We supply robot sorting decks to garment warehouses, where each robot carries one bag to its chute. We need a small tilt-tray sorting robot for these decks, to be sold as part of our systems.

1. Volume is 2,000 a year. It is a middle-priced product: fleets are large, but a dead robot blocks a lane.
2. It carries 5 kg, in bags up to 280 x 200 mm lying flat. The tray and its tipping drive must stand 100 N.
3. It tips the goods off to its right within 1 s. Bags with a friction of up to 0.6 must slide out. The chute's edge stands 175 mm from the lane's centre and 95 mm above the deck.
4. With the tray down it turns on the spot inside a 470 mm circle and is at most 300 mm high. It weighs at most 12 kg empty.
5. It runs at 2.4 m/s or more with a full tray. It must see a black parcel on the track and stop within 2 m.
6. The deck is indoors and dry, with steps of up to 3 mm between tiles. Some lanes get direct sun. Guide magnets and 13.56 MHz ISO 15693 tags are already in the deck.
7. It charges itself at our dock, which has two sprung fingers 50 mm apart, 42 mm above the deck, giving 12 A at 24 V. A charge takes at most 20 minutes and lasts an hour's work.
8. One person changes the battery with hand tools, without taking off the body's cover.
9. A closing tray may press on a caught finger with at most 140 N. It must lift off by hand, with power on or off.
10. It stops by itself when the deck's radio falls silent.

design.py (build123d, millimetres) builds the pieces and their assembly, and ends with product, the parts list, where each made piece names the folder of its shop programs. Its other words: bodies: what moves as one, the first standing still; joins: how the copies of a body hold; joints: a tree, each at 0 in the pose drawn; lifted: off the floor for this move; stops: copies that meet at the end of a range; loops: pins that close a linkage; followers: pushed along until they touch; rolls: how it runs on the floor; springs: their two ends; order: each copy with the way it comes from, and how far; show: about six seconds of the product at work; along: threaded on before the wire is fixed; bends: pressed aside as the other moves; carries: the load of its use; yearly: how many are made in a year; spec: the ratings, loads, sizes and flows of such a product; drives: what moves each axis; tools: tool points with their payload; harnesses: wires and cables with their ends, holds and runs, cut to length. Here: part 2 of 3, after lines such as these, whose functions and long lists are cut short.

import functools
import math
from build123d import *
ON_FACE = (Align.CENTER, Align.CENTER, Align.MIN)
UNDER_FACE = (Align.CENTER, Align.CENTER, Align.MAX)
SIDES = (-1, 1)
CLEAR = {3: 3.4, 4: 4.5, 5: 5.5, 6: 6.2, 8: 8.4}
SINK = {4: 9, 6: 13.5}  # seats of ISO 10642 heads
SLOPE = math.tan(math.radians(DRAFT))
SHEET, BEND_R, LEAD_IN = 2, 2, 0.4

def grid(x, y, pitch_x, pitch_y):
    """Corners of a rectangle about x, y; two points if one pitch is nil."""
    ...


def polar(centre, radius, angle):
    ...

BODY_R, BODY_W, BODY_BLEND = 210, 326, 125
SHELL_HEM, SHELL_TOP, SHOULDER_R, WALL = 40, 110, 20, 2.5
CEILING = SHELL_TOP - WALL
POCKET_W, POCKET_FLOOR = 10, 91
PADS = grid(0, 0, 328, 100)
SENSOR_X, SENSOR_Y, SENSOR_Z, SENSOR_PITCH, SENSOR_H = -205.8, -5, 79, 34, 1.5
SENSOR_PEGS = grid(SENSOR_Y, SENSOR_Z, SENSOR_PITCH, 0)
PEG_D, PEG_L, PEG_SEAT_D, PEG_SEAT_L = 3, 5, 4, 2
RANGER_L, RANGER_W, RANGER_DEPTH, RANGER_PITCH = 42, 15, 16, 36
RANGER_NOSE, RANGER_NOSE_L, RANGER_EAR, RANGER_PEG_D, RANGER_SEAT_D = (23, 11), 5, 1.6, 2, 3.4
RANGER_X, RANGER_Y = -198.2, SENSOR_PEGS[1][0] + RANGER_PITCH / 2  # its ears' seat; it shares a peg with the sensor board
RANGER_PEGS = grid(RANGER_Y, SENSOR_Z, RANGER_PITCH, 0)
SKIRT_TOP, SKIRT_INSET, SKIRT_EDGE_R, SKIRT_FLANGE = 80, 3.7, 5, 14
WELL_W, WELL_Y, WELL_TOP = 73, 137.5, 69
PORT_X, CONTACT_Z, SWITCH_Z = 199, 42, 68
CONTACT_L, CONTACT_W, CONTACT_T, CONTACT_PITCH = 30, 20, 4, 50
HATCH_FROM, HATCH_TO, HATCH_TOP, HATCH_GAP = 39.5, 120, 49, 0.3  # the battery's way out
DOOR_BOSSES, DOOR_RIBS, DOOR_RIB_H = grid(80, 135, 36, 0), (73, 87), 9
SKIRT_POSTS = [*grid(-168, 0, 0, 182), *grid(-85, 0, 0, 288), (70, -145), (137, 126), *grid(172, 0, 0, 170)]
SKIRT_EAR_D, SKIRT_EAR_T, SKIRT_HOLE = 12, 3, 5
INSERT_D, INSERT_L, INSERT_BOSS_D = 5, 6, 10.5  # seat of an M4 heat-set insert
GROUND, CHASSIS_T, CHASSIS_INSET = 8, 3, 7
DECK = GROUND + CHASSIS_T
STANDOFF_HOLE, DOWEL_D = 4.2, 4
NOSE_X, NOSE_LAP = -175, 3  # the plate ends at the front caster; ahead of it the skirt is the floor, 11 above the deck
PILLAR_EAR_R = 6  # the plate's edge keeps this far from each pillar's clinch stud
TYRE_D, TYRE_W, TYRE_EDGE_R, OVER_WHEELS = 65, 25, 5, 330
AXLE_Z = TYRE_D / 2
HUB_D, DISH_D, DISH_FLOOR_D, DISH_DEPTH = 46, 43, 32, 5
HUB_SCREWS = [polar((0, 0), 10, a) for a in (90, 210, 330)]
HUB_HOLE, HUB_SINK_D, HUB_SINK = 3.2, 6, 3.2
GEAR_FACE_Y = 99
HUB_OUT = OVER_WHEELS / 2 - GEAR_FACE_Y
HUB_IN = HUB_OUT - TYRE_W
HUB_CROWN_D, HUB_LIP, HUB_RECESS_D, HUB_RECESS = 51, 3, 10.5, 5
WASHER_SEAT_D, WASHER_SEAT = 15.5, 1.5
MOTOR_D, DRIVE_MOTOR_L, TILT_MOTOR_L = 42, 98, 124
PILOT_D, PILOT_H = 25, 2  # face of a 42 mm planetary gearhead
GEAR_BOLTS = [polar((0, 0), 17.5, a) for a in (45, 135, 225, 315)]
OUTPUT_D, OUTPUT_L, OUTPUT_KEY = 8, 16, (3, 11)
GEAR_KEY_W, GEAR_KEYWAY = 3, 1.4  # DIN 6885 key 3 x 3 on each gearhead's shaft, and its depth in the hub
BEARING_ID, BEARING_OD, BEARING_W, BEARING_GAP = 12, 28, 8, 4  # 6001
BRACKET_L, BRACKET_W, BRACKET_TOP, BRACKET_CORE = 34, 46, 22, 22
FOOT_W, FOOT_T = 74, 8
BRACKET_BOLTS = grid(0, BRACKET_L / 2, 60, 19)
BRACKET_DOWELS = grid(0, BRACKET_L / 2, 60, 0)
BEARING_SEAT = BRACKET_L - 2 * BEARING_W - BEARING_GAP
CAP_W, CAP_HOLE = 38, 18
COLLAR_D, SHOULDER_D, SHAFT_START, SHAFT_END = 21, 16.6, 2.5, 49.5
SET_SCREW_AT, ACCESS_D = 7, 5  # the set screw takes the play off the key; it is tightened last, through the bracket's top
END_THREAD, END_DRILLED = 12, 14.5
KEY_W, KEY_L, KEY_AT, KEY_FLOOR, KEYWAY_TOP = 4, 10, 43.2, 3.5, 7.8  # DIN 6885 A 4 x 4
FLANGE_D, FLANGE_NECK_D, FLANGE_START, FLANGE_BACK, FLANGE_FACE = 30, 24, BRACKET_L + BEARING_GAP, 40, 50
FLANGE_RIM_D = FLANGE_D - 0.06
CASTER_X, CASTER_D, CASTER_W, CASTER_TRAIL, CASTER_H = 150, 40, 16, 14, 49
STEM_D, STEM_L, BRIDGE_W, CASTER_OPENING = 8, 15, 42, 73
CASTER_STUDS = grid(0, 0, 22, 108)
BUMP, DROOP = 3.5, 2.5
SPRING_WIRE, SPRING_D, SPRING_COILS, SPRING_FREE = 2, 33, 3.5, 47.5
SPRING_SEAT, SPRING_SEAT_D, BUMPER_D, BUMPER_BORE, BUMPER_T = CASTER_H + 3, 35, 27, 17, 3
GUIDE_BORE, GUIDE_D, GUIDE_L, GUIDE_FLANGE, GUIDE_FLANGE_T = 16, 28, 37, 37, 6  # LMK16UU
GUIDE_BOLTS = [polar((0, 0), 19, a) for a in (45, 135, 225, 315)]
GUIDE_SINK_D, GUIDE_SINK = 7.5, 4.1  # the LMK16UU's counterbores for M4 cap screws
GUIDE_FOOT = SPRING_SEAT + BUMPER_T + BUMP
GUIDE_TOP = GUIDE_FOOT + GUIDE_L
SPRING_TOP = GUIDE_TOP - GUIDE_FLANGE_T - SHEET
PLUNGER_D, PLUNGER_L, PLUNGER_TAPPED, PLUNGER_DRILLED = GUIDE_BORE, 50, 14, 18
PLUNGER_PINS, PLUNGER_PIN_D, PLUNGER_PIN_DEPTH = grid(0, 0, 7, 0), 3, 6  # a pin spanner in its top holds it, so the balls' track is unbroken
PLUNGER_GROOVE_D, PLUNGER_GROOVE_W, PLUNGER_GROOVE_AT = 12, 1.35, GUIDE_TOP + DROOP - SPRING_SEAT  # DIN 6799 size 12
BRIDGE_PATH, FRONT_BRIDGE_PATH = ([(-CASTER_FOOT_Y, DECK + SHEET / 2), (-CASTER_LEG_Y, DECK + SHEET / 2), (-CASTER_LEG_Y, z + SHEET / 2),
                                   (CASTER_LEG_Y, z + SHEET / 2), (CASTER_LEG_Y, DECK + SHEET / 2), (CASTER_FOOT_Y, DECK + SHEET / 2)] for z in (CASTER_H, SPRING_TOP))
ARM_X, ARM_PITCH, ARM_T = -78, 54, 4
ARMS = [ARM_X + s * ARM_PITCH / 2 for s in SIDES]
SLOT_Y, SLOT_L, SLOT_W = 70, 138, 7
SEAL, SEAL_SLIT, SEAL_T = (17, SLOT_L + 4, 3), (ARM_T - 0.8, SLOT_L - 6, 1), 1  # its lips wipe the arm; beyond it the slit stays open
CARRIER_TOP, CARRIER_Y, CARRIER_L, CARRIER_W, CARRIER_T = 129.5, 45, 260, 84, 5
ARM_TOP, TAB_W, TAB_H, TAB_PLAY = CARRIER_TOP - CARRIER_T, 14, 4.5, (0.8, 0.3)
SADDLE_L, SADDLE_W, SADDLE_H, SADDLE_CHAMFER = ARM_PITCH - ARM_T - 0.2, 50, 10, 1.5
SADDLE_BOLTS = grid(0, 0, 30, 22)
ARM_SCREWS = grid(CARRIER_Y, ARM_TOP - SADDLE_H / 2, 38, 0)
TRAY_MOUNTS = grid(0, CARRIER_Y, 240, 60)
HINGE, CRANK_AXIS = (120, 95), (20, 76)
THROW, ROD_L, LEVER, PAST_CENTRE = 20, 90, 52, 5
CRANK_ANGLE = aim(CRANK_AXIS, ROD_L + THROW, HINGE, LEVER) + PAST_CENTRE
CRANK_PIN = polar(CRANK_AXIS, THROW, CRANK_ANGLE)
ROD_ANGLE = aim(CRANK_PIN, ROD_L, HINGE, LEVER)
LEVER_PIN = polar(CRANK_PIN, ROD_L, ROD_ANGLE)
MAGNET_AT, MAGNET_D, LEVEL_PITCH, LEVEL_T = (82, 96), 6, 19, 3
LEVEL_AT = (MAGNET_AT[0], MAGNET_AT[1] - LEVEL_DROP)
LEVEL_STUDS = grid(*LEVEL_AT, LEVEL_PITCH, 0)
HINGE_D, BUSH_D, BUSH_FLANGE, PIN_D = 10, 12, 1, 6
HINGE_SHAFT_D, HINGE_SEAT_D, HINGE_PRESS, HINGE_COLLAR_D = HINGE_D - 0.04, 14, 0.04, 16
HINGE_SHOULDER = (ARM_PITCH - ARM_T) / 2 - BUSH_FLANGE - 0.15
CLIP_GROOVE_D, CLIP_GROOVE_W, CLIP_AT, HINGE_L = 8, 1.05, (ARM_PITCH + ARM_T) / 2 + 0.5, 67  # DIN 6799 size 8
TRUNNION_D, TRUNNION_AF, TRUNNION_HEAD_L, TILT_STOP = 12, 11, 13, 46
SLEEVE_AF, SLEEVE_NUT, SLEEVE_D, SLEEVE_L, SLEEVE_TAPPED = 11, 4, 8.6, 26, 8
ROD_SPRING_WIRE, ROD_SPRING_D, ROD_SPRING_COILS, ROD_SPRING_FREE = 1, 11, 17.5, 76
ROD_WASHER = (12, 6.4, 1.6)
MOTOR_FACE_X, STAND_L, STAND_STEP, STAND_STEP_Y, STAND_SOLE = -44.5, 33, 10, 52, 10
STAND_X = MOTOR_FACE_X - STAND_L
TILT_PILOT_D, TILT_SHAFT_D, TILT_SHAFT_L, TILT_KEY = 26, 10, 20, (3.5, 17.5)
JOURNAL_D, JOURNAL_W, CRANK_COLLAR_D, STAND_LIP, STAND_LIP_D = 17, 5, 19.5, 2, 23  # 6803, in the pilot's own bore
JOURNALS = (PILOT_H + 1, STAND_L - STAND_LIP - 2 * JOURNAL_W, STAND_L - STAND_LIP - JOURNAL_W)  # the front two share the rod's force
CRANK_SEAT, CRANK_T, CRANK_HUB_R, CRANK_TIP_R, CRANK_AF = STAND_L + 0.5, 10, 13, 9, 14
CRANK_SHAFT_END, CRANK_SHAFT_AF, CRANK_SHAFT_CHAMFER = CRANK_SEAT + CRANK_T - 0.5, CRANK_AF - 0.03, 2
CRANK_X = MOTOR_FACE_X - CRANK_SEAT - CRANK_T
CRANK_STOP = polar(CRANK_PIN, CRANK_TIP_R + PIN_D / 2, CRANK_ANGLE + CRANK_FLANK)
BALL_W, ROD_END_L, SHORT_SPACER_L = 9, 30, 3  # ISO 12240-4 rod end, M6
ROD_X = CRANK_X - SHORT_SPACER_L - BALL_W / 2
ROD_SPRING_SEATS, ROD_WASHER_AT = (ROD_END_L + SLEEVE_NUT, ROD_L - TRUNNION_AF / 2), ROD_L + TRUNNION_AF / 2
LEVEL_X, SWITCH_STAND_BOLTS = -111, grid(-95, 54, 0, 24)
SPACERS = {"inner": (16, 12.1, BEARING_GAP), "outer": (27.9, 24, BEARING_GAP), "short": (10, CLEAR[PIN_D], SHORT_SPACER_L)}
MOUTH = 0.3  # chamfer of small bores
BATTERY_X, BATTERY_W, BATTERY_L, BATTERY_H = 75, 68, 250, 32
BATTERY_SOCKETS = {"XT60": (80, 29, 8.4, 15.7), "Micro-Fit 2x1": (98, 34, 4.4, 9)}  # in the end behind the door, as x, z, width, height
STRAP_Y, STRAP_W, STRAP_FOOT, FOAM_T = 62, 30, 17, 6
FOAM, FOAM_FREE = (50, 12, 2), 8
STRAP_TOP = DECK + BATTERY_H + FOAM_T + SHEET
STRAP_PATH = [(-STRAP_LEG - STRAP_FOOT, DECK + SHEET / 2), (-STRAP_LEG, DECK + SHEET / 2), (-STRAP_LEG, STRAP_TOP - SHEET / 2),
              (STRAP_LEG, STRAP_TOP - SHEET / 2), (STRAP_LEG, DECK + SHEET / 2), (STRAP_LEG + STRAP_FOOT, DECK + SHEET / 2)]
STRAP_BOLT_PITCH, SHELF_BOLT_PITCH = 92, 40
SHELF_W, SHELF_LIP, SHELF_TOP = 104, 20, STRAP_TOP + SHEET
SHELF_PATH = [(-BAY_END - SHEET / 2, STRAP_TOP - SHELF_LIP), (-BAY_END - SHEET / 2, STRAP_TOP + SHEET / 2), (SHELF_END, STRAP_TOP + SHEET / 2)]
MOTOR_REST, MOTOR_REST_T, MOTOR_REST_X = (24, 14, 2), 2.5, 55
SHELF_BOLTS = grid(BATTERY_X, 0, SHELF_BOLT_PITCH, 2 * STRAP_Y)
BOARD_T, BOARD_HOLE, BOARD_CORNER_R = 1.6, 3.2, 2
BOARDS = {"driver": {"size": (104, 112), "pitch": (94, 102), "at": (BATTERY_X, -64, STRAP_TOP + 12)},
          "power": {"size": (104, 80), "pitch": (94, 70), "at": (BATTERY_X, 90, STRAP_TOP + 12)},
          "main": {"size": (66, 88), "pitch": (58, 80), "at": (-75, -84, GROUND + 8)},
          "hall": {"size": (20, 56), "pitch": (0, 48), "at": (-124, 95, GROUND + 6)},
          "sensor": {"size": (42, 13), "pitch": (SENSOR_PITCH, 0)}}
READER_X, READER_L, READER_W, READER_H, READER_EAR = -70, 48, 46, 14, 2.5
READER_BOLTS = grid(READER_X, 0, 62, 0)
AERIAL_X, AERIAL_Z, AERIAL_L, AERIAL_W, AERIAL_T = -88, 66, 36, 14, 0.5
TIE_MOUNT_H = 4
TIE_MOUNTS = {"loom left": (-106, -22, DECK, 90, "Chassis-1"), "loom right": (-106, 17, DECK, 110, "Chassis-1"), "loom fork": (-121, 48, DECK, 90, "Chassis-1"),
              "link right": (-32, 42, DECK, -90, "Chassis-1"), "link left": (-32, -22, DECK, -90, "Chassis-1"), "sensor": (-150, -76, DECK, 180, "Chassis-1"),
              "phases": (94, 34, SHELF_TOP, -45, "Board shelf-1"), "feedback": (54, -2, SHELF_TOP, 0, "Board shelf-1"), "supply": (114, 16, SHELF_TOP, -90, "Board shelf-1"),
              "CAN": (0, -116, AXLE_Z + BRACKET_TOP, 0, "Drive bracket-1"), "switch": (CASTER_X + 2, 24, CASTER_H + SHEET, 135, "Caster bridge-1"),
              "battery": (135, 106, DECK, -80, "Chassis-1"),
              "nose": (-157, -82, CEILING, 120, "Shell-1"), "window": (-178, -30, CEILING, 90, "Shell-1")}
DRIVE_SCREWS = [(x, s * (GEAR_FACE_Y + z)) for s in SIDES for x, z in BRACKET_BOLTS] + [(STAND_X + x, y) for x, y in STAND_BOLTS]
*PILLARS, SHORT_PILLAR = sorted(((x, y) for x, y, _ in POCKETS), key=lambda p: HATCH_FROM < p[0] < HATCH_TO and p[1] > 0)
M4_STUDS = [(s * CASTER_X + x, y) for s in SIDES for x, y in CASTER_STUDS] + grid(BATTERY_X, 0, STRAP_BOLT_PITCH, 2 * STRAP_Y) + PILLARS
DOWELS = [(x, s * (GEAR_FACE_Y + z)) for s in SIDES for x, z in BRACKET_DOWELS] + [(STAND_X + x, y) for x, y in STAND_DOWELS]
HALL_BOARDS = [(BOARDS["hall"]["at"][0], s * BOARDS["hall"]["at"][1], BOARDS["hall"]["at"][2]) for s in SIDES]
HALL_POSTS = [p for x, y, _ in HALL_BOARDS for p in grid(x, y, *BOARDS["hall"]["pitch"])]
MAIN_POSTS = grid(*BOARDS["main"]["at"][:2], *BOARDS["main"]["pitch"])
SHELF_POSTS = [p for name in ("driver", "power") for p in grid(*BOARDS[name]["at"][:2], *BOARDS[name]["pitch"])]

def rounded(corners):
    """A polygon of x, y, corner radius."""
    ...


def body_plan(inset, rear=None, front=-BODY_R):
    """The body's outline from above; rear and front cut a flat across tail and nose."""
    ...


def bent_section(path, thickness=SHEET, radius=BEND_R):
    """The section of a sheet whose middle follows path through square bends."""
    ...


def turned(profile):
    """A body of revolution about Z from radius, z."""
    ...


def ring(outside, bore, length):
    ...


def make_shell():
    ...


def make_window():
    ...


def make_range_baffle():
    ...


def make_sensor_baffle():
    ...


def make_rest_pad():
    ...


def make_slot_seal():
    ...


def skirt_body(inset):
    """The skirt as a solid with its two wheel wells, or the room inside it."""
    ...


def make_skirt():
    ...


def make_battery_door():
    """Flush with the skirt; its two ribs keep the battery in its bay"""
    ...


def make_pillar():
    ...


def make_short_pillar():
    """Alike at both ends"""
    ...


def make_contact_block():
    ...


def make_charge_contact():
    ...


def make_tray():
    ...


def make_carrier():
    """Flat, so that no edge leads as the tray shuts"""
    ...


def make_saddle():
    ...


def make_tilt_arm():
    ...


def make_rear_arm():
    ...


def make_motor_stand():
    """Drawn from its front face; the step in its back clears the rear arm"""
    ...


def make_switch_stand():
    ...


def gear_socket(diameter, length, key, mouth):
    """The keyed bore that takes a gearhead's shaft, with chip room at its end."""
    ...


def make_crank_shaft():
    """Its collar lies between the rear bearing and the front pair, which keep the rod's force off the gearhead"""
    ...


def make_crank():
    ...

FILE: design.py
def make_hinge_shaft():
    """Pressed into the stand up to its collar; the arms' bushes run against its two shoulders"""
    r, collar, seat, end, face = HINGE_SHAFT_D / 2, HINGE_COLLAR_D / 2, (HINGE_SEAT_D + HINGE_PRESS) / 2, HINGE_L / 2, STAND_X - ARM_X
    with BuildPart() as shaft:
        add(turned([(0, -end), (r - LEAD_IN, -end), (r, LEAD_IN - end), (r, -HINGE_SHOULDER), (collar, -HINGE_SHOULDER), (collar, face), (seat, face),
                    (seat, HINGE_SHOULDER - 1), (seat - MOUTH, HINGE_SHOULDER), (r, HINGE_SHOULDER), (r, end - LEAD_IN), (r - LEAD_IN, end), (0, end)]))
        with Locations([(0, 0, s * (CLIP_AT + CLIP_GROOVE_W / 2) - CLIP_GROOVE_W / 2) for s in SIDES]):
            add(ring(2 * HINGE_D, CLIP_GROOVE_D, CLIP_GROOVE_W), mode=Mode.SUBTRACT)
    return shaft.part


def make_trunnion():
    """It turns in the arms' lower bushes; the rod slides through its head, between two flats"""
    r, head, neck, end, step = HINGE_SHAFT_D / 2, HINGE_COLLAR_D / 2, TRUNNION_D / 2, HINGE_L / 2, TRUNNION_HEAD_L - HINGE_SHOULDER
    with BuildPart() as trunnion:
        add(turned([(0, -end), (r - LEAD_IN, -end), (r, LEAD_IN - end), (r, -HINGE_SHOULDER), (head, -HINGE_SHOULDER), (head, step), (neck, step),
                    (neck, HINGE_SHOULDER), (r, HINGE_SHOULDER), (r, end - LEAD_IN), (r - LEAD_IN, end), (0, end)]))
        with Locations([(0, 0, s * (CLIP_AT + CLIP_GROOVE_W / 2) - CLIP_GROOVE_W / 2) for s in SIDES]):
            add(ring(2 * HINGE_D, CLIP_GROOVE_D, CLIP_GROOVE_W), mode=Mode.SUBTRACT)
        with Locations([(0, s * (TRUNNION_AF + head) / 2, step + LEAD_IN) for s in SIDES]):
            Box(2 * head, head, TRUNNION_HEAD_L + LEAD_IN, align=UNDER_FACE, mode=Mode.SUBTRACT)
        with Locations([Plane((0, s * TRUNNION_AF / 2, ROD_X - ARM_X), z_dir=(0, s, 0)) for s in SIDES]):
            CounterSinkHole(CLEAR[PIN_D] / 2, CLEAR[PIN_D] / 2 + MOUTH, counter_sink_angle=90)
    return trunnion.part


def make_rod_sleeve():
    """The rod end's lock nut, and the spring's seat, guide and stop"""
    with BuildPart() as sleeve:
        with BuildSketch():
            RegularPolygon(SLEEVE_AF / 2, 6, major_radius=False)
        extrude(amount=SLEEVE_NUT)
        Cylinder(SLEEVE_D / 2, SLEEVE_L, align=ON_FACE)
        chamfer(sleeve.edges().sort_by(Axis.Z)[-1], MOUTH)
        with Locations((0, 0, SLEEVE_L)):
            CounterBoreHole(PIN_D / 2, CLEAR[PIN_D] / 2, SLEEVE_L - SLEEVE_TAPPED)
    return sleeve.part


def make_rod_spring():
    return ring(ROD_SPRING_D, ROD_SPRING_D - 2 * ROD_SPRING_WIRE, ROD_SPRING_SEATS[1] - ROD_SPRING_SEATS[0])


def make_short_spacer():
    with BuildPart() as spacer:
        add(ring(*SPACERS["short"]))
        chamfer(spacer.edges().filter_by(GeomType.CIRCLE).group_by(SortBy.RADIUS)[0], MOUTH)
    return spacer.part


# ---------------------------------------------------------------- wheel drives

def bracket_section():
    base, half = DECK - AXLE_Z, BRACKET_W / 2
    side = [(FOOT_W / 2, base, 0.5), (FOOT_W / 2, base + FOOT_T, 1), (half, base + FOOT_T, 1), (half, BRACKET_TOP, 12)]
    return rounded(side + [(-x, y, r) for x, y, r in reversed(side)])


def make_drive_bracket():
    with BuildPart() as bracket:
        extrude(bracket_section(), BRACKET_L)
        add(turned([(0, 0), (PILOT_D / 2 + LEAD_IN, 0), (PILOT_D / 2, LEAD_IN), (PILOT_D / 2, BEARING_SEAT), (BEARING_OD / 2, BEARING_SEAT),
                    (BEARING_OD / 2, BRACKET_L - LEAD_IN), (BEARING_OD / 2 + LEAD_IN, BRACKET_L), (0, BRACKET_L)]), mode=Mode.SUBTRACT)
        with Locations(GEAR_BOLTS):
            Hole(CLEAR[4] / 2)
        with BuildSketch(Plane.XZ):
            with Locations(BRACKET_BOLTS):
                Circle(2)
            with Locations(BRACKET_DOWELS):
                Circle(DOWEL_D / 2)
        extrude(amount=AXLE_Z, mode=Mode.SUBTRACT)
        with Locations(Plane((0, 0, SET_SCREW_AT), z_dir=(0, 1, 0))):
            Cylinder(ACCESS_D / 2, BRACKET_TOP, align=ON_FACE, mode=Mode.SUBTRACT)
    return bracket.part


def make_bearing_cap():
    with BuildPart() as cap:
        with BuildSketch():
            RectangleRounded(CAP_W, CAP_W, 7)
            Circle(CAP_HOLE / 2, mode=Mode.SUBTRACT)
            with Locations(GEAR_BOLTS):
                Circle(CLEAR[4] / 2, mode=Mode.SUBTRACT)
        extrude(amount=SHEET)
    return cap.part


def make_inner_spacer():
    return ring(*SPACERS["inner"])


def make_outer_spacer():
    return ring(*SPACERS["outer"])


def make_wheel_shaft():
    seat, collar, shoulder = BEARING_ID / 2, COLLAR_D / 2, SHOULDER_D / 2
    with BuildPart() as shaft:
        add(turned([(0, SHAFT_START), (collar, SHAFT_START), (collar, BEARING_SEAT - 1), (shoulder, BEARING_SEAT - 1), (shoulder, BEARING_SEAT),
                    (seat, BEARING_SEAT), (seat, SHAFT_END - LEAD_IN), (seat - LEAD_IN, SHAFT_END), (0, SHAFT_END)]))
        add(gear_socket(OUTPUT_D, OUTPUT_L, OUTPUT_KEY, SHAFT_START), mode=Mode.SUBTRACT)
        with Locations((0, 0, SHAFT_END)):
            Hole(2.5, END_THREAD)
            Hole(2.1, END_DRILLED)
        with BuildSketch(Plane.YZ.offset(KEY_FLOOR)):
            with Locations((0, KEY_AT)):
                SlotOverall(KEY_L, KEY_W, rotation=90)
        extrude(amount=seat, mode=Mode.SUBTRACT)
        with Locations(Plane((0, 0, SET_SCREW_AT), z_dir=(1, 0, 0))):
            Cylinder(2, collar, align=ON_FACE, mode=Mode.SUBTRACT)
    return shaft.part


def make_wheel_flange():
    bore, neck, rim = BEARING_ID / 2, FLANGE_NECK_D / 2, FLANGE_RIM_D / 2
    with BuildPart() as flange:
        add(turned([(bore + LEAD_IN, FLANGE_START), (neck, FLANGE_START), (neck, FLANGE_BACK), (rim, FLANGE_BACK), (rim, FLANGE_FACE),
                    (bore, FLANGE_FACE), (bore, FLANGE_START + LEAD_IN)]))
        with Locations([(x, y, FLANGE_FACE) for x, y in HUB_SCREWS]):
            Hole(1.5)
        Box(KEYWAY_TOP, KEY_W, FLANGE_FACE, align=(Align.MIN, Align.CENTER, Align.MIN), mode=Mode.SUBTRACT)
    return flange.part


def hub_rim():
    """The hub's outside as radius, z; its knurled crown locks the tyre."""
    lip, crown = HUB_D / 2, HUB_CROWN_D / 2
    return [(lip, HUB_IN), (lip, HUB_IN + HUB_LIP), (crown, HUB_IN + HUB_LIP), (crown, HUB_OUT - HUB_LIP), (lip, HUB_OUT - HUB_LIP), (lip, HUB_OUT)]


def make_hub():
    floor, recess, step = HUB_OUT - DISH_DEPTH, FLANGE_FACE + HUB_RECESS, FLANGE_FACE + WASHER_SEAT
    with BuildPart() as hub:
        add(turned([*hub_rim(), (DISH_D / 2, HUB_OUT), (DISH_FLOOR_D / 2, floor), (0, floor), (0, recess), (HUB_RECESS_D / 2, recess),
                    (HUB_RECESS_D / 2, step), (WASHER_SEAT_D / 2, step), (WASHER_SEAT_D / 2, FLANGE_FACE),
                    (FLANGE_D / 2, FLANGE_FACE), (FLANGE_D / 2, HUB_IN + LEAD_IN), (FLANGE_D / 2 + LEAD_IN, HUB_IN)]))
        with Locations([(x, y, floor) for x, y in HUB_SCREWS]):
            CounterBoreHole(HUB_HOLE / 2, HUB_SINK_D / 2, HUB_SINK)
    return hub.part


def make_tyre():
    with BuildPart() as tyre:
        with BuildSketch(Plane.XZ):
            add(rounded([(TYRE_D / 2, HUB_IN, TYRE_EDGE_R), (TYRE_D / 2, HUB_OUT, TYRE_EDGE_R), *[(r, z, 0) for r, z in reversed(hub_rim())]]))
        revolve(axis=Axis.Z)
    return tyre.part


# ---------------------------------------------------------------- chassis and brackets

def make_chassis():
    with BuildPart() as chassis:
        with BuildSketch() as plan:
            add(body_plan(CHASSIS_INSET, PORT_X - 3, NOSE_X))
            with Locations(PILLARS):
                Circle(PILLAR_EAR_R)
            with Locations(grid(0, 0, 0, 2 * WELL_Y + WELL_W)):
                RectangleRounded(WELL_W, WELL_W, 3, mode=Mode.SUBTRACT)
            with Locations((NOSE_X, 0)):
                SlotCenterToCenter(2 * (-NOSE_X - CASTER_X), CASTER_OPENING, mode=Mode.SUBTRACT)
            fillet(plan.vertices().group_by(Axis.X)[0], 3)
            with Locations((CASTER_X, 0)):
                Circle(CASTER_OPENING / 2, mode=Mode.SUBTRACT)
            with Locations((READER_X, 0)):
                RectangleRounded(READER_L + 2, READER_W + 2, 5, mode=Mode.SUBTRACT)
            for places, diameter in ((SWITCH_STAND_BOLTS, 5), (M4_STUDS, 4), (READER_BOLTS, 3), (DOWELS, DOWEL_D), (HALL_POSTS + MAIN_POSTS + SKIRT_POSTS, STANDOFF_HOLE)):
                with Locations(places):
                    Circle(diameter / 2, mode=Mode.SUBTRACT)
        extrude(amount=CHASSIS_T)
        with Locations([Plane(place, z_dir=(0, 0, -1)) for place in DRIVE_SCREWS + DOOR_BOSSES]):
            CounterSinkHole(CLEAR[4] / 2, SINK[4] / 2, counter_sink_angle=90)
    return chassis.part


def caster_hanger(path, bore):
    with BuildPart() as hanger:
        with BuildSketch(Plane.YZ):
            add(bent_section(path))
        extrude(amount=BRIDGE_W / 2, both=True)
        Hole(bore / 2)
        with Locations(CASTER_STUDS):
            Hole(CLEAR[4] / 2)
    return hanger.part


def make_caster_bridge():
    return caster_hanger(BRIDGE_PATH, CLEAR[STEM_D])


def make_front_bridge():
    with BuildPart() as bridge:
        add(caster_hanger(FRONT_BRIDGE_PATH, GUIDE_D + 0.3))
        with Locations(GUIDE_BOLTS):
            Hole(2)
    return bridge.part


def make_caster_plunger():
    with BuildPart() as plunger:
        Cylinder(PLUNGER_D / 2, PLUNGER_L, align=ON_FACE)
        chamfer(plunger.edges().sort_by(Axis.Z)[-1], LEAD_IN)
        Hole(STEM_D / 2, PLUNGER_TAPPED)
        Hole(3.4, PLUNGER_DRILLED)
        with Locations((0, 0, PLUNGER_GROOVE_AT)):
            add(ring(GUIDE_D, PLUNGER_GROOVE_D, PLUNGER_GROOVE_W), mode=Mode.SUBTRACT)
        with Locations([(x, y, PLUNGER_L) for x, y in PLUNGER_PINS]):
            Hole(PLUNGER_PIN_D / 2, PLUNGER_PIN_DEPTH)
    return plunger.part


def make_caster_spring():
    return ring(SPRING_D, SPRING_D - 2 * SPRING_WIRE, SPRING_TOP - SPRING_SEAT)


def make_caster_bumper():
    return ring(BUMPER_D, BUMPER_BORE, BUMPER_T)


def make_battery_strap():
    with BuildPart() as strap:
        with BuildSketch(Plane.XZ):
            add(bent_section(STRAP_PATH))
        extrude(amount=STRAP_W / 2, both=True)
        with GridLocations(STRAP_BOLT_PITCH, 0, 2, 1):
            Hole(CLEAR[4] / 2)
        with GridLocations(SHELF_BOLT_PITCH, 0, 2, 1):
            Hole(2)
    return strap.part


def make_battery_foam():
    with BuildPart() as foam:
        with BuildSketch():
            RectangleRounded(*FOAM)
        extrude(amount=FOAM_FREE)  # squeezed by a quarter, so that a pull of about 30 N draws the battery
    return foam.part


def make_board_shelf():
    with BuildPart() as shelf:
        with BuildSketch(Plane.YZ.offset(BATTERY_X)):
            add(bent_section(SHELF_PATH))
        extrude(amount=SHELF_W / 2, both=True)
        with BuildSketch(Plane.XY.offset(STRAP_TOP)):
            with Locations(SHELF_BOLTS):
                Circle(CLEAR[4] / 2)
            with Locations(SHELF_POSTS):
                Circle(STANDOFF_HOLE / 2)
        extrude(amount=SHEET, mode=Mode.SUBTRACT)
    return shelf.part


def make_motor_rest():
    with BuildPart() as rest:
        with BuildSketch():
            RectangleRounded(*MOTOR_REST)
        extrude(amount=MOTOR_REST_T)  # the tilt motor's tail squeezes it by a fifth
    return rest.part


def circuit_board(name):
    with BuildPart() as board:
        with BuildSketch():
            RectangleRounded(*BOARDS[name]["size"], BOARD_CORNER_R)
            with Locations(grid(0, 0, *BOARDS[name]["pitch"])):
                Circle(BOARD_HOLE / 2, mode=Mode.SUBTRACT)
        extrude(amount=BOARD_T)
    return board.part


def make_driver_board():
    return circuit_board("driver")


def make_power_board():
    return circuit_board("power")


def make_main_board():
    return circuit_board("main")


def make_hall_board():
    return circuit_board("hall")


def make_sensor_board():
    return circuit_board("sensor")


# ---------------------------------------------------------------- bought units

def gearmotor(length, gear_length, pilot, shaft):
    """Gearhead, motor and encoder cap behind a face at z = 0."""
    r = MOTOR_D / 2
    with BuildPart() as case:
        add(turned([(shaft / 2 + 0.03, PILOT_H), (pilot / 2 - 0.02, PILOT_H), (pilot / 2 - 0.02, 0), (r, 0), (r, -gear_length), (r - 1, -gear_length),
                    (r - 1, -gear_length - 2), (r, -gear_length - 2), (r, 12 - length), (r - 2, 12 - length), (r - 2, -length), (0, -length),
                    (0, -15), (shaft / 2 + 0.03, -15)]))
        with Locations(GEAR_BOLTS):
            Hole(2, 8)
    return case.part


def gear_output(diameter, length, key):
    with BuildPart() as output:
        with Locations((0, 0, length)):
            Cylinder(diameter / 2 - 0.01, length + 14.9, align=UNDER_FACE)
        with Locations((0, 0, key[0])):
            Box(diameter / 2 + GEAR_KEYWAY - 0.2, GEAR_KEY_W - 0.02, key[1] - key[0], align=(Align.MIN, Align.CENTER, Align.MIN))
    return output.part


def make_rod_end():
    """The eye lies about Z, the shank along +X."""
    with BuildPart() as end:
        Cylinder(10, 6.75)
        with Locations(Plane.YZ.offset(9)):
            Cylinder(5, ROD_END_L - 9, align=ON_FACE)
        with Locations(Plane.YZ.offset(ROD_END_L)):
            Hole(PIN_D / 2, 14)
        Sphere(6.38, mode=Mode.SUBTRACT)
    return end.part


def make_rod_ball():
    with BuildPart() as ball:
        Sphere(6.35)
        Box(20, 20, BALL_W, mode=Mode.INTERSECT)
        Hole(PIN_D / 2 + 0.02)
    return ball.part


def make_hinge_bush():
    return turned([(HINGE_D / 2 + 0.02, -BUSH_FLANGE), (9, -BUSH_FLANGE), (9, 0), (BUSH_D / 2, 0), (BUSH_D / 2, ARM_T), (HINGE_D / 2 + 0.02, ARM_T)])


def make_caster_stem():
    with BuildPart() as stem:
        with BuildSketch(Plane.XY.offset(CASTER_H)):
            RegularPolygon(8.5, 6, major_radius=False)
        extrude(amount=-3)
        add(turned([(0, CASTER_H + STEM_L), (STEM_D / 2, CASTER_H + STEM_L), (STEM_D / 2, 43.4), (6, 43.4), (6, 42), (0, 42)]))
    return stem.part


def make_caster_guide():
    with BuildPart() as guide:
        Cylinder(GUIDE_D / 2, GUIDE_L, align=ON_FACE)
        with BuildSketch(Plane.XY.offset(GUIDE_L)):
            RectangleRounded(GUIDE_FLANGE, GUIDE_FLANGE, 4)
        extrude(amount=-GUIDE_FLANGE_T)
        with Locations([(x, y, GUIDE_L) for x, y in GUIDE_BOLTS]):
            CounterBoreHole(CLEAR[4] / 2, GUIDE_SINK_D / 2, GUIDE_SINK)
        Hole(GUIDE_BORE / 2 + 0.03)  # its balls and seals are left out
    return guide.part


def make_caster_fork():
    with BuildPart() as fork:
        with BuildSketch(Plane.XZ):
            add(rounded([(-12, 45.95, 1), (-12, 40, 2), (CASTER_TRAIL - 4, 14, 4), (CASTER_TRAIL + 8, 14, 4), (13, 45.95, 1)]))
        extrude(amount=CASTER_W / 2 + 2.5, both=True)
        with Locations((0, 0, 43.45)):
            Box(2 * CASTER_D, CASTER_W + 0.6, CASTER_D, align=UNDER_FACE, mode=Mode.SUBTRACT)
        Hole(4.03)
        with Locations(Plane.XZ.shift_origin((CASTER_TRAIL, 0, CASTER_D / 2))):
            Cylinder(2.5, CASTER_W + 7)
    return fork.part


def make_caster_wheel():
    with BuildPart() as wheel:
        Cylinder(CASTER_D / 2, CASTER_W)
        fillet(wheel.edges().filter_by(GeomType.CIRCLE), 4)
        Hole(2.53)  # its ball bearings are left out
    return wheel.part


def block(length, width, height, radius):
    with BuildPart() as case:
        with BuildSketch():
            RectangleRounded(length, width, radius)
        extrude(amount=height)
    return case.part


def make_battery():
    with BuildPart() as pack:
        add(block(BATTERY_W, BATTERY_L, BATTERY_H, 4))
        fillet(pack.edges().group_by(Axis.Z)[-1], 3)
        with Locations((-BATTERY_W / 4, BATTERY_L / 2, BATTERY_H / 2)):
            add(block(20, 50, 0.8, 5))  # pull tab
        for x, z, width, height in BATTERY_SOCKETS.values():
            with Locations((x - BATTERY_X, BATTERY_L / 2, z - DECK)):
                Box(width, 16, height, mode=Mode.SUBTRACT)
                Box(width - 2, 8, height - 2, align=(Align.CENTER, Align.MAX, Align.CENTER))  # the insulator round its live contacts
    return pack.part


def make_range_finder():
    """Its ears' face lies at z = 0, and it looks toward -Z."""
    with BuildPart() as finder:
        add(block(RANGER_L, RANGER_W, RANGER_EAR, 3))
        add(block(RANGER_PITCH - 8, RANGER_W, RANGER_DEPTH - RANGER_NOSE_L, 2))
        with BuildSketch():
            SlotOverall(*RANGER_NOSE)
        extrude(amount=-RANGER_NOSE_L)
        with GridLocations(RANGER_PITCH, 0, 2, 1):
            Hole(RANGER_PEG_D / 2 + 0.1)
    return finder.part


def make_aerial():
    """A film that follows the skirt's wall."""
    with BuildPart() as film:
        with BuildSketch(Plane.XZ):
            with Locations((AERIAL_X, AERIAL_Z)):
                Rectangle(AERIAL_L, AERIAL_W)
        extrude(amount=BODY_W)
        add(skirt_body(WALL), mode=Mode.INTERSECT)
        add(skirt_body(WALL + AERIAL_T), mode=Mode.SUBTRACT)
    return film.part


def make_tag_reader():
    """Its antenna lies flush with the chassis's underside. A read takes 6 ms, or 16 mm of travel at full speed."""
    with BuildPart() as reader:
        add(block(READER_L, READER_W, READER_H, 4))
        with Locations((0, 0, CHASSIS_T)):
            add(block(READER_L + 22, 12, READER_EAR, 3))
        with Locations([(x - READER_X, y) for x, y in READER_BOLTS]):
            Hole(CLEAR[3] / 2)
    return reader.part


def make_level_switch():
    with BuildPart() as switch:
        add(block(LEVEL_PITCH + 7, 11, LEVEL_T, 2))
        Cylinder(4, SHEET, align=UNDER_FACE)  # its nose reaches through the stand, to 2 mm from the magnet
        with GridLocations(LEVEL_PITCH, 0, 2, 1):
            Hole(CLEAR[3] / 2)
    return switch.part


def make_main_switch():
    with BuildPart() as switch:
        Box(21, 15, 2, align=ON_FACE)
        Box(19, 12.7, 11, align=UNDER_FACE)
        with GridLocations(7, 0, 2, 1):
            Box(0.8, 4.8, 17.1, align=UNDER_FACE)
        with BuildSketch(Plane.XZ):
            Polygon((-8.3, 2), (8.3, 2), (8.3, 5.1), (-8.3, 3), align=None)
        extrude(amount=5, both=True)
    return switch.part

def make_tie_mount():
    with BuildPart() as mount:
        add(block(12.5, 12.5, 1.2, 1))
        Box(7, 7, TIE_MOUNT_H, align=ON_FACE)
        with Locations((0, 0, 2.1)):
            Box(7, 3.4, 1.6, mode=Mode.SUBTRACT)
    return mount.part


# ---------------------------------------------------------------- standard parts

def screw(d, length, head):
    """A socket screw whose head has the outline radius, z."""
    top = head[-1][1]
    with BuildPart() as piece:
        add(turned([(0, -length), (d / 2, -length), *head, (0, top)]))
        with BuildSketch(Plane.XY.offset(top)):
            RegularPolygon(d / 3, 6, major_radius=False)
        extrude(amount=-d / 3, mode=Mode.SUBTRACT)
    return piece.part


def cap_screw(d, length):
    r = {3: 2.75, 4: 3.5, 6: 5}[d]
    return screw(d, length, [(d / 2, 0), (r, 0), (r, d)])


def button_screw(d, length):
    return screw(d, length, [(d / 2, 0), (0.95 * d, 0), (0.95 * d, 0.08 * d), (0.75 * d, 0.35 * d), (0.42 * d, 0.55 * d)])


def flanged_screw(d, length):
    return screw(d, length, [(d / 2, 0), (1.15 * d, 0), (1.15 * d, 0.2 * d), (0.85 * d, 0.2 * d), (0.42 * d, 0.55 * d)])


def sunk_screw(d, length):
    return screw(d, length, [(d / 2, -0.62 * d), (1.12 * d, 0)])


def set_screw(d, length):
    return screw(d, length, [(d / 2, 0)])


def nut(d, flats, height, collar=0):
    with BuildPart() as piece:
        with BuildSketch():
            RegularPolygon(flats / 2, 6, major_radius=False)
        extrude(amount=height)
        if collar:
            Cylinder(flats / 2 - 0.25, collar, align=ON_FACE)
        Hole(d / 2)
    return piece.part


def pin(d, length, align=ON_FACE):
    with BuildPart() as piece:
        Cylinder(d / 2, length, align=align)
    return piece.part


def make_key():
    with BuildPart() as key:
        with BuildSketch(Plane.YZ):
            SlotOverall(KEY_L, KEY_W, rotation=90)
        extrude(amount=KEY_W)
    return key.part


def e_clip(outside, groove, thickness):
    with BuildPart() as clip:
        add(ring(outside, groove, thickness))
        Box(outside, 0.85 * groove, thickness, align=(Align.MIN, Align.CENTER, Align.MIN), mode=Mode.SUBTRACT)
    return clip.part


# ---------------------------------------------------------------- places

def along_x(x, place, way=1, turn=0):
    """A place whose Z points along X; place is y, z."""
    return Plane((x, *place), x_dir=(0, *polar((0, 0), 1, turn)), z_dir=(way, 0, 0)).location


def on_tail(y, z, out=0):
    """A place on the skirt's drafted tail, Z pointing outward."""
    return Plane((PORT_X - SLOPE * (SKIRT_TOP - z), y, z), x_dir=(0, 1, 0), z_dir=(1, 0, -SLOPE)).location * Pos(0, 0, out)


def at_height(places, z):
    return [Pos(x, y, z) for x, y in places]


def each(places, piece):
    return [place * piece for place in places]


def on_axle(*places):
    """Each place in the left drive, then in the right one."""
    return [Plane((0, s * GEAR_FACE_Y, AXLE_Z), x_dir=(-s, 0, 0), z_dir=(0, s, 0)).location * place for s in SIDES for place in places]


def on_crank(station, turn=CRANK_ANGLE):
    return along_x(MOTOR_FACE_X - station, CRANK_AXIS, -1, turn)


def on_contacts(out, flipped=False):
    return [on_tail(s * CONTACT_PITCH / 2, CONTACT_Z, out) * Rot(180 * flipped, 0, 0) for s in SIDES]


FLIP, KEYS_UP = Rot(180, 0, 0), Rot(0, 0, 90)
CASTERS = [(-CASTER_X, 0), (CASTER_X, 0)]
GUIDE_PLACES = [(x - CASTER_X, y) for x, y in GUIDE_BOLTS]
AERIAL_Y = -(BODY_W / 2 - SKIRT_INSET - WALL - SLOPE * (SKIRT_TOP - AERIAL_Z))

if __name__ == "__main__":
    bearings = on_axle(Pos(0, 0, BEARING_SEAT), Pos(0, 0, BRACKET_L - BEARING_W))
    crank, crank_bearings = along_x(CRANK_X, CRANK_AXIS, turn=CRANK_ANGLE), [on_crank(station) for station in JOURNALS]
    heat_set = turned([(2, 0), (INSERT_D / 2, 0), (INSERT_D / 2, -INSERT_L), (2, -INSERT_L)])
    rod = along_x(ROD_X, CRANK_PIN, turn=ROD_ANGLE)
    board_posts = at_height(HALL_POSTS, BOARDS["hall"]["at"][2]) + at_height(MAIN_POSTS, BOARDS["main"]["at"][2]) + at_height(SHELF_POSTS, BOARDS["power"]["at"][2])
    assembly = Compound(children=[
        Pos(0, 0, GROUND) * make_chassis(),  # Chassis-1
        *each(at_height(SWITCH_STAND_BOLTS, GROUND), pin(5, 15)),  # Stud M5
        *each(at_height(M4_STUDS, GROUND), pin(4, 12)),  # Stud M4
        *each(at_height(READER_BOLTS, GROUND), pin(3, 12)),  # Stud M3
        *each(at_height(DOWELS, GROUND), ring(DOWEL_D, 2.4, 10)),  # Spring pin
        *each([p * FLIP for p in at_height(DRIVE_SCREWS, GROUND)], sunk_screw(4, 10)),  # Drive screw
        *each([p * FLIP for p in at_height(DOOR_BOSSES, GROUND)], sunk_screw(4, 10)),  # Door screw
        *each(at_height(SKIRT_POSTS, GROUND), ring(STANDOFF_HOLE, 3, 6)),  # Skirt standoff
        *each(at_height(HALL_POSTS, GROUND), ring(STANDOFF_HOLE, 3, 6)),  # Hall standoff
        *each(at_height(MAIN_POSTS, GROUND), ring(STANDOFF_HOLE, 3, 8)),  # Main standoff
        *each(at_height(SWITCH_STAND_BOLTS, DECK + SHEET), nut(5, 8, 4.7, 6.2)),  # Nut M5
        *each(at_height(M4_STUDS[:12], DECK + SHEET), nut(4, 7, 3.2, 5)),  # Nut M4

        *each(on_axle(Pos()), make_drive_bracket()),  # Drive bracket
        *each(on_axle(Pos()), gearmotor(DRIVE_MOTOR_L, 26, PILOT_D, OUTPUT_D)),  # Drive motor
        *each(on_axle(KEYS_UP), gear_output(OUTPUT_D, OUTPUT_L, OUTPUT_KEY)),  # Drive output
        *each(on_axle(KEYS_UP), make_wheel_shaft()),  # Wheel shaft
        *each(on_axle(KEYS_UP * along_x(OUTPUT_D / 2 + GEAR_KEYWAY - 0.2 + 5, (0, SET_SCREW_AT))), set_screw(4, 5)),  # Shaft set screw
        *each(bearings, ring(BEARING_OD, 17.3, BEARING_W)),  # Bearing outer ring
        *each(bearings, ring(17.1, BEARING_ID, BEARING_W)),  # Bearing inner ring
        *each(on_axle(Pos(0, 0, BEARING_SEAT + BEARING_W), Pos(0, 0, BRACKET_L)), make_inner_spacer()),  # Inner spacer
        *each(on_axle(Pos(0, 0, BEARING_SEAT + BEARING_W)), make_outer_spacer()),  # Outer spacer
        *each(on_axle(Pos(0, 0, BRACKET_L)), make_bearing_cap()),  # Bearing cap
        *each(on_axle(*at_height(GEAR_BOLTS, BRACKET_L + SHEET)), button_screw(4, 40)),  # Gearhead screw
        *each(on_axle(KEYS_UP * Pos(KEY_FLOOR, 0, KEY_AT)), make_key()),  # Key
        *each(on_axle(KEYS_UP), make_wheel_flange()),  # Wheel flange
        *each(on_axle(Pos(0, 0, FLANGE_FACE)), ring(15, 5.3, 1.2)),  # End washer
        *each(on_axle(Pos(0, 0, FLANGE_FACE + 1.2)), button_screw(5, 12)),  # End screw
        *each(on_axle(KEYS_UP), make_hub()),  # Hub
        *each(on_axle(Pos()), make_tyre()),  # Tyre
        *each(on_axle(*(KEYS_UP * p for p in at_height(HUB_SCREWS, HUB_OUT - DISH_DEPTH - HUB_SINK))), cap_screw(3, 16)),  # Hub screw

        Pos(-CASTER_X, 0, 0) * make_front_bridge(),  # Front bridge-1
        Pos(-CASTER_X, 0, GUIDE_FOOT) * make_caster_guide(),  # Caster guide-1
        *each(at_height(GUIDE_PLACES, GUIDE_TOP - GUIDE_SINK), cap_screw(4, 6)),  # Guide screw
        Pos(-CASTER_X, 0, CASTER_H) * ring(SPRING_SEAT_D, CLEAR[STEM_D], SPRING_SEAT - CASTER_H),  # Caster washer-1
        Pos(-CASTER_X, 0, SPRING_SEAT) * make_caster_plunger(),  # Caster plunger-1
        Pos(-CASTER_X, 0, SPRING_SEAT) * make_caster_bumper(),  # Caster bumper-1
        Pos(-CASTER_X, 0, SPRING_SEAT) * make_caster_spring(),  # Caster spring-1
        Pos(-CASTER_X, 0, GUIDE_TOP + DROOP) * e_clip(23, PLUNGER_GROOVE_D, 1.3),  # Caster clip-1
        Pos(CASTER_X, 0, 0) * make_caster_bridge(),  # Caster bridge-1
        *each(at_height(CASTERS, 0), make_caster_stem()),  # Caster stem
        *each(at_height(CASTERS, 0), make_caster_fork()),  # Caster fork
        *each([Pos(x + CASTER_TRAIL, y, CASTER_D / 2) * Rot(90, 0, 0) for x, y in CASTERS], make_caster_wheel()),  # Caster wheel
        Pos(CASTER_X, 0, CASTER_H + SHEET) * nut(8, 13, 6.8, 9.2),  # Caster nut-1

        along_x(STAND_X, (0, 0)) * make_motor_stand(),  # Motor stand-1
        make_switch_stand(),  # Switch stand-1
        on_crank(0, 0) * gearmotor(TILT_MOTOR_L, 52, TILT_PILOT_D, TILT_SHAFT_D),  # Tilt motor-1
        on_crank(0) * gear_output(TILT_SHAFT_D, TILT_SHAFT_L, TILT_KEY),  # Tilt output-1
        *each([on_crank(STAND_L, 0) * p for p in at_height(GEAR_BOLTS, 0)], sunk_screw(4, 40)),  # Tilt motor screw
        on_crank(PILOT_H) * ring(25.6, 21, JOURNALS[0] - PILOT_H),  # Wave washer-1
        *each(crank_bearings, ring(TILT_PILOT_D, 20.1, JOURNAL_W)),  # Crank bearing outer ring
        *each(crank_bearings, ring(19.9, JOURNAL_D, JOURNAL_W)),  # Crank bearing inner ring
        on_crank(0) * make_crank_shaft(),  # Crank shaft-1
        crank * make_crank(),  # Crank-1
        crank * along_x(-CRANK_SHAFT_AF / 2 - 6, (0, CRANK_T / 2), -1) * set_screw(4, 6),  # Crank set screw-1
        crank * Pos(THROW, 0, CRANK_T) * sunk_screw(6, 30),  # Crank bolt-1
        along_x(CRANK_X + 0.5, CRANK_STOP) * pin(PIN_D, 24),  # Crank stop-1
        rod * make_rod_end(),  # Rod end-1
        rod * make_rod_ball(),  # Rod ball-1
        rod * along_x(ROD_END_L, (0, 0)) * make_rod_sleeve(),  # Rod sleeve-1
        rod * along_x(ROD_SPRING_SEATS[0], (0, 0)) * make_rod_spring(),  # Rod spring-1
        rod * along_x(ROD_WASHER_AT, (0, 0)) * ring(*ROD_WASHER),  # Rod washer-1
        rod * along_x(ROD_WASHER_AT + ROD_WASHER[2], (0, 0)) * cap_screw(PIN_D, 80),  # Rod-1
        along_x(ARM_X, LEVER_PIN, turn=ROD_ANGLE - 90) * make_trunnion(),  # Trunnion-1
        along_x(ARMS[0] - ARM_T / 2, HINGE) * make_tilt_arm(),  # Tilt arm-1
        along_x(ARMS[1] - ARM_T / 2, HINGE) * make_rear_arm(),  # Rear arm-1
        *each([along_x(x - s * ARM_T / 2, p, s) for p in (HINGE, LEVER_PIN) for x, s in zip(ARMS, SIDES)], make_hinge_bush()),  # Hinge bush
        along_x(ARM_X, HINGE) * make_hinge_shaft(),  # Hinge shaft-1
        *each([along_x(ARM_X + s * CLIP_AT, p, s, turn) for p, turn in ((HINGE, -90), (LEVER_PIN, 180)) for s in SIDES], e_clip(16, CLIP_GROOVE_D, 1)),  # Hinge clip
        along_x(CRANK_X, CRANK_PIN, -1) * make_short_spacer(),  # Short spacer-1
        along_x(ROD_X - BALL_W / 2, CRANK_PIN, -1) * nut(6, 10, 5.2, 7),  # Crank nut-1
        along_x(ARMS[0] - ARM_T / 2, MAGNET_AT) * pin(MAGNET_D, 3),  # Level magnet-1
        along_x(LEVEL_X, LEVEL_AT, -1) * make_level_switch(),  # Level switch-1
        *each([along_x(LEVEL_X + SHEET, p, -1) for p in LEVEL_STUDS], pin(3, 10)),  # Level stud
        *each([along_x(LEVEL_X - LEVEL_T, p, -1) for p in LEVEL_STUDS], nut(3, 5.5, 2.4, 4)),  # Level nut

        make_tray(),  # Tray-1
        *each([p * FLIP for p in at_height(TRAY_MOUNTS, CARRIER_TOP)], heat_set),  # Tray insert
        Pos(0, 0, ARM_TOP) * make_carrier(),  # Carrier-1
        *each([p * FLIP for p in at_height(TRAY_MOUNTS, ARM_TOP)], button_screw(4, 10)),  # Carrier screw
        Pos(ARM_X, CARRIER_Y, ARM_TOP - SADDLE_H / 2) * make_saddle(),  # Saddle-1
        *each([Pos(ARM_X, CARRIER_Y) * p for p in at_height(SADDLE_BOLTS, CARRIER_TOP)], button_screw(4, 12)),  # Saddle screw
        *each([along_x(ARMS[0] - ARM_T / 2, p, -1) for p in ARM_SCREWS], cap_screw(4, 60)),  # Arm screw

        Pos(BATTERY_X, 0, DECK) * make_battery(),  # Battery-1
        *each(at_height(grid(BATTERY_X, 0, 0, 2 * STRAP_Y), 0), make_battery_strap()),  # Battery strap
        *each(at_height(grid(BATTERY_X, 0, 0, 2 * STRAP_Y), STRAP_TOP - SHEET - FOAM_FREE), make_battery_foam()),  # Battery foam
        *each(at_height(SHELF_BOLTS, STRAP_TOP - SHEET), pin(4, 10)),  # Shelf stud
        make_board_shelf(),  # Board shelf-1
        Pos(MOTOR_REST_X, CRANK_AXIS[0], SHELF_TOP) * make_motor_rest(),  # Motor rest-1
        *each(at_height(SHELF_BOLTS, SHELF_TOP), nut(4, 7, 3.2, 5)),  # Shelf nut
        *each(at_height(SHELF_POSTS, STRAP_TOP), ring(STANDOFF_HOLE, 3, 12)),  # Shelf standoff
        Pos(BOARDS["driver"]["at"]) * make_driver_board(),  # Driver board-1
        Pos(BOARDS["power"]["at"]) * make_power_board(),  # Power board-1
        Pos(BOARDS["main"]["at"]) * make_main_board(),  # Main board-1
        *each([Pos(p) for p in HALL_BOARDS], make_hall_board()),  # Hall board
        *each([p * Pos(0, 0, BOARD_T) for p in board_posts], button_screw(3, 6)),  # Board screw
        Pos(READER_X, 0, GROUND) * make_tag_reader(),  # Tag reader-1
        *each(at_height(READER_BOLTS, DECK + READER_EAR), nut(3, 5.5, 2.4, 4)),  # Reader nut
        *each([Pos(x, y, z) * Rot(0, 0, angle - 90) * Rot(180 * (z == CEILING), 0, 0) for x, y, z, angle, _ in TIE_MOUNTS.values()], make_tie_mount()),  # Tie mount

        make_skirt(),  # Skirt-1
        on_tail(0, CONTACT_Z) * make_contact_block(),  # Contact block-1
        *each(on_contacts(WALL), make_charge_contact()),  # Charge contact
        *each(on_contacts(WALL + CONTACT_T), sunk_screw(4, 20)),  # Contact screw
        *each(on_contacts(-WALL, True), ring(9, 4.3, 0.8)),  # Contact washer
        *each(on_contacts(-WALL - 0.8, True) + on_contacts(-WALL - 5, True), nut(4, 7, 3.2)),  # Contact nut
        on_tail(0, SWITCH_Z) * make_main_switch(),  # Main switch-1
        make_aerial(),  # Aerial-1
        *each(at_height(SKIRT_POSTS, DECK + SKIRT_EAR_T), flanged_screw(3, 6)),  # Skirt screw
        make_battery_door(),  # Battery door-1
        *each(at_height(DOOR_BOSSES, DECK + INSERT_L), heat_set),  # Door insert
        *each(at_height(PILLARS, DECK), make_pillar()),  # Pillar
        Pos(*SHORT_PILLAR, HATCH_TOP) * Rot(0, 0, 90) * make_short_pillar(),  # Short pillar-1
        Pos(*SHORT_PILLAR, HATCH_TOP) * FLIP * flanged_screw(3, 6),  # Ledge screw-1

        make_shell(),  # Shell-1
        make_window(),  # Window-1
        along_x(SENSOR_X - SENSOR_H, (0, SENSOR_Z), -1) * make_sensor_baffle(),  # Sensor baffle-1
        along_x(SENSOR_X + BOARD_T, (SENSOR_Y, SENSOR_Z), -1, 180) * make_sensor_board(),  # Sensor board-1
        *each([along_x(SENSOR_X + BOARD_T, p) for p in SENSOR_PEGS], ring(7, PEG_D - 0.1, 1)),  # Sensor clip
        along_x(RANGER_X, (RANGER_Y, SENSOR_Z)) * make_range_finder(),  # Range finder-1
        along_x(RANGER_X - RANGER_NOSE_L, (RANGER_Y, SENSOR_Z), -1) * make_range_baffle(),  # Range baffle-1
        *each([along_x(RANGER_X + RANGER_EAR, p) for p in RANGER_PEGS], ring(6, RANGER_PEG_D - 0.1, 1)),  # Range clip
        *each(at_height(PADS, SHELL_TOP), make_rest_pad()),  # Rest pad
        *each([Pos(x, SLOT_Y, CEILING - SEAL_T) for x in ARMS], make_slot_seal()),  # Slot seal
        *each(at_height([*PILLARS, SHORT_PILLAR], POCKET_FLOOR), flanged_screw(3, 6)),  # Shell screw
    ])


# ---------------------------------------------------------------- the product

UP, DOWN, FRONT, REAR, LEFT, RIGHT = [0, 0, 1], [0, 0, -1], [-1, 0, 0], [1, 0, 0], [0, -1, 0], [0, 1, 0]
TAIL_OUT, TAIL_IN, ROD_BACK = [1, 0, -SLOPE], [-1, 0, SLOPE], [0, *polar((0, 0), -1, ROD_ANGLE)]
YELLOW, BLACK = "#f0b000 plastic", "#141416 plastic"
DRIVE_UNIT = "brushless servo gearmotor 42 mm, 24 V 65 W 4000 rpm, planetary gearbox 5:1, Hall sensors, 1024-line encoder, keyed shaft"
TILT_UNIT = "brushless servo gearmotor 42 mm, 24 V 65 W 4000 rpm, planetary gearbox 60:1, Hall sensors, encoder, keyed shaft"
CASTER_UNIT = "swivel castor 40 mm, polyurethane tread, wheel on sealed ball bearings, threaded stem M8 x 15"
ROD_END_UNIT = "ball rod end M6 female, ISO 12240-4"
ARM_COPIES = ("Tilt arm-1", "Rear arm-1")
LOW_TIES = sum(mount[-1] != "Shell-1" for mount in TIE_MOUNTS.values())


def copies(name, first, last):
    return [f"{name}-{n}" for n in range(first, last + 1)]


def put(names, way, travel):
    return {"put": [names] if isinstance(names, str) else names, "from": way, "travel": travel}


def group(name, first, *steps):
    return {"group": name, "steps": [{"put": [first] if isinstance(first, str) else first}, *steps]}


def tapped(d, pitch, start, end):
    return {"male": False, "d": d, "pitch": pitch, "from": start, "to": end}


def hinge(name, on, moves, at, axis, **more):
    return {"name": name, "type": "hinge", "on": on, "moves": moves, "at": at, "axis": axis, **more}


def on_rod(station):
    return [ROD_X, *polar(CRANK_PIN, station, ROD_ANGLE)]


def wheel_body(n):
    parts = ("Drive output", "Wheel shaft", "Shaft set screw", "Key", "Wheel flange", "End washer", "End screw", "Hub", "Tyre")
    return [f"{p}-{n}" for p in parts] + [c for p in ("Bearing inner ring", "Inner spacer") for c in copies(p, 2 * n - 1, 2 * n)] + copies("Hub screw", 3 * n - 2, 3 * n)


def drive_steps(n, side):
    out, inward = [0, side, 0], [0, -side, 0]
    return [
        group(f"drive {n}", f"Drive bracket-{n}",
              put([f"Bearing outer ring-{2 * n - 1}", f"Bearing inner ring-{2 * n - 1}"], out, 25),
              put(f"Wheel shaft-{n}", inward, 55),
              put([f"Inner spacer-{2 * n - 1}", f"Outer spacer-{n}"], out, 35),
              put([f"Bearing outer ring-{2 * n}", f"Bearing inner ring-{2 * n}"], out, 30),
              put([f"Drive motor-{n}", f"Drive output-{n}"], inward, 20),
              put(f"Inner spacer-{2 * n}", out, 20), put(f"Bearing cap-{n}", out, 20), put(copies("Gearhead screw", 4 * n - 3, 4 * n), out, 45),
              put(f"Key-{n}", UP, 25), put(f"Wheel flange-{n}", out, 20), put(f"End washer-{n}", out, 10), put(f"End screw-{n}", out, 15),
              put(f"Shaft set screw-{n}", UP, 20)),
        put(f"@drive {n}", out, 140), put(copies("Spring pin", 2 * n - 1, 2 * n), DOWN, 15), put(copies("Drive screw", 4 * n - 3, 4 * n), DOWN, 15)]


def caster_steps():
    front, rear = ([f"Caster {part}-{n}" for part in ("stem", "fork", "wheel")] for n in (1, 2))
    return [group("guide", "Front bridge-1", put("Caster guide-1", UP, 40), put(copies("Guide screw", 1, 4), UP, 15)),
            group("front caster", front, put("Caster washer-1", UP, 20), put("Caster plunger-1", UP, 15), put("Caster bumper-1", UP, 45),
                  put("Caster spring-1", UP, 45), put("@guide", UP, 90), put("Caster clip-1", FRONT, 30)),
            group("rear caster", rear, put("Caster bridge-1", UP, 60), put("Caster nut-1", UP, 15)),
            put("@front caster", UP, 40), put("@rear caster", UP, 40), put(copies("Nut M4", 1, 8), UP, 50)]


def tilt_steps():
    """Built on the bench: each piece is stacked along X on a shaft or bolt that is already fast."""
    rear_bearing, middle_bearing, front_bearing = ([f"Crank bearing {race} ring-{n}" for race in ("outer", "inner")] for n in (1, 2, 3))
    return [group("crank", "Crank-1", put("Crank bolt-1", REAR, 35)),
            group("front arm", "Tilt arm-1", put(["Hinge bush-1", "Hinge bush-3"], REAR, 10), put("Level magnet-1", FRONT, 10)),
            group("rear arm", "Rear arm-1", put(["Hinge bush-2", "Hinge bush-4"], FRONT, 10)),
            group("rod", "Rod-1", put("Rod washer-1", ROD_BACK, 85), put("Trunnion-1", ROD_BACK, 85), put("Rod spring-1", ROD_BACK, 75), put("Rod sleeve-1", ROD_BACK, 45),
                  put(["Rod end-1", "Rod ball-1"], ROD_BACK, 15)),
            group("tilt drive", "Motor stand-1", put(["Hinge shaft-1", "Crank stop-1"], FRONT, 40),
                  put(front_bearing, REAR, 35), put(middle_bearing, REAR, 30), put("Crank shaft-1", REAR, 45), put(rear_bearing, REAR, 10), put("Wave washer-1", REAR, 10),
                  put(["Tilt motor-1", "Tilt output-1"], REAR, 25), put(copies("Tilt motor screw", 1, 4), FRONT, 45),
                  put("@crank", FRONT, 15), put("Crank set screw-1", [0, *polar((0, 0), -1, CRANK_ANGLE)], 20),
                  put("@rear arm", REAR, 15), put("Hinge clip-2", UP, 20), put("Short spacer-1", FRONT, 25), put("@rod", FRONT, 70), put("Crank nut-1", FRONT, 20),
                  put("@front arm", FRONT, 20), put("Hinge clip-1", UP, 20), put(copies("Hinge clip", 3, 4), RIGHT, 20)),
            put("@tilt drive", UP, 110), put(copies("Spring pin", 5, 6), DOWN, 15), put(copies("Drive screw", 9, 12), DOWN, 15)]


def wheel_steps(n, out):  # the tyre is moulded on its hub, not pushed on
    return [group(f"wheel {n}", f"Hub-{n}", put(f"Tyre-{n}", out, 30)), put(f"@wheel {n}", out, 35), put(copies("Hub screw", 3 * n - 2, 3 * n), out, 25)]
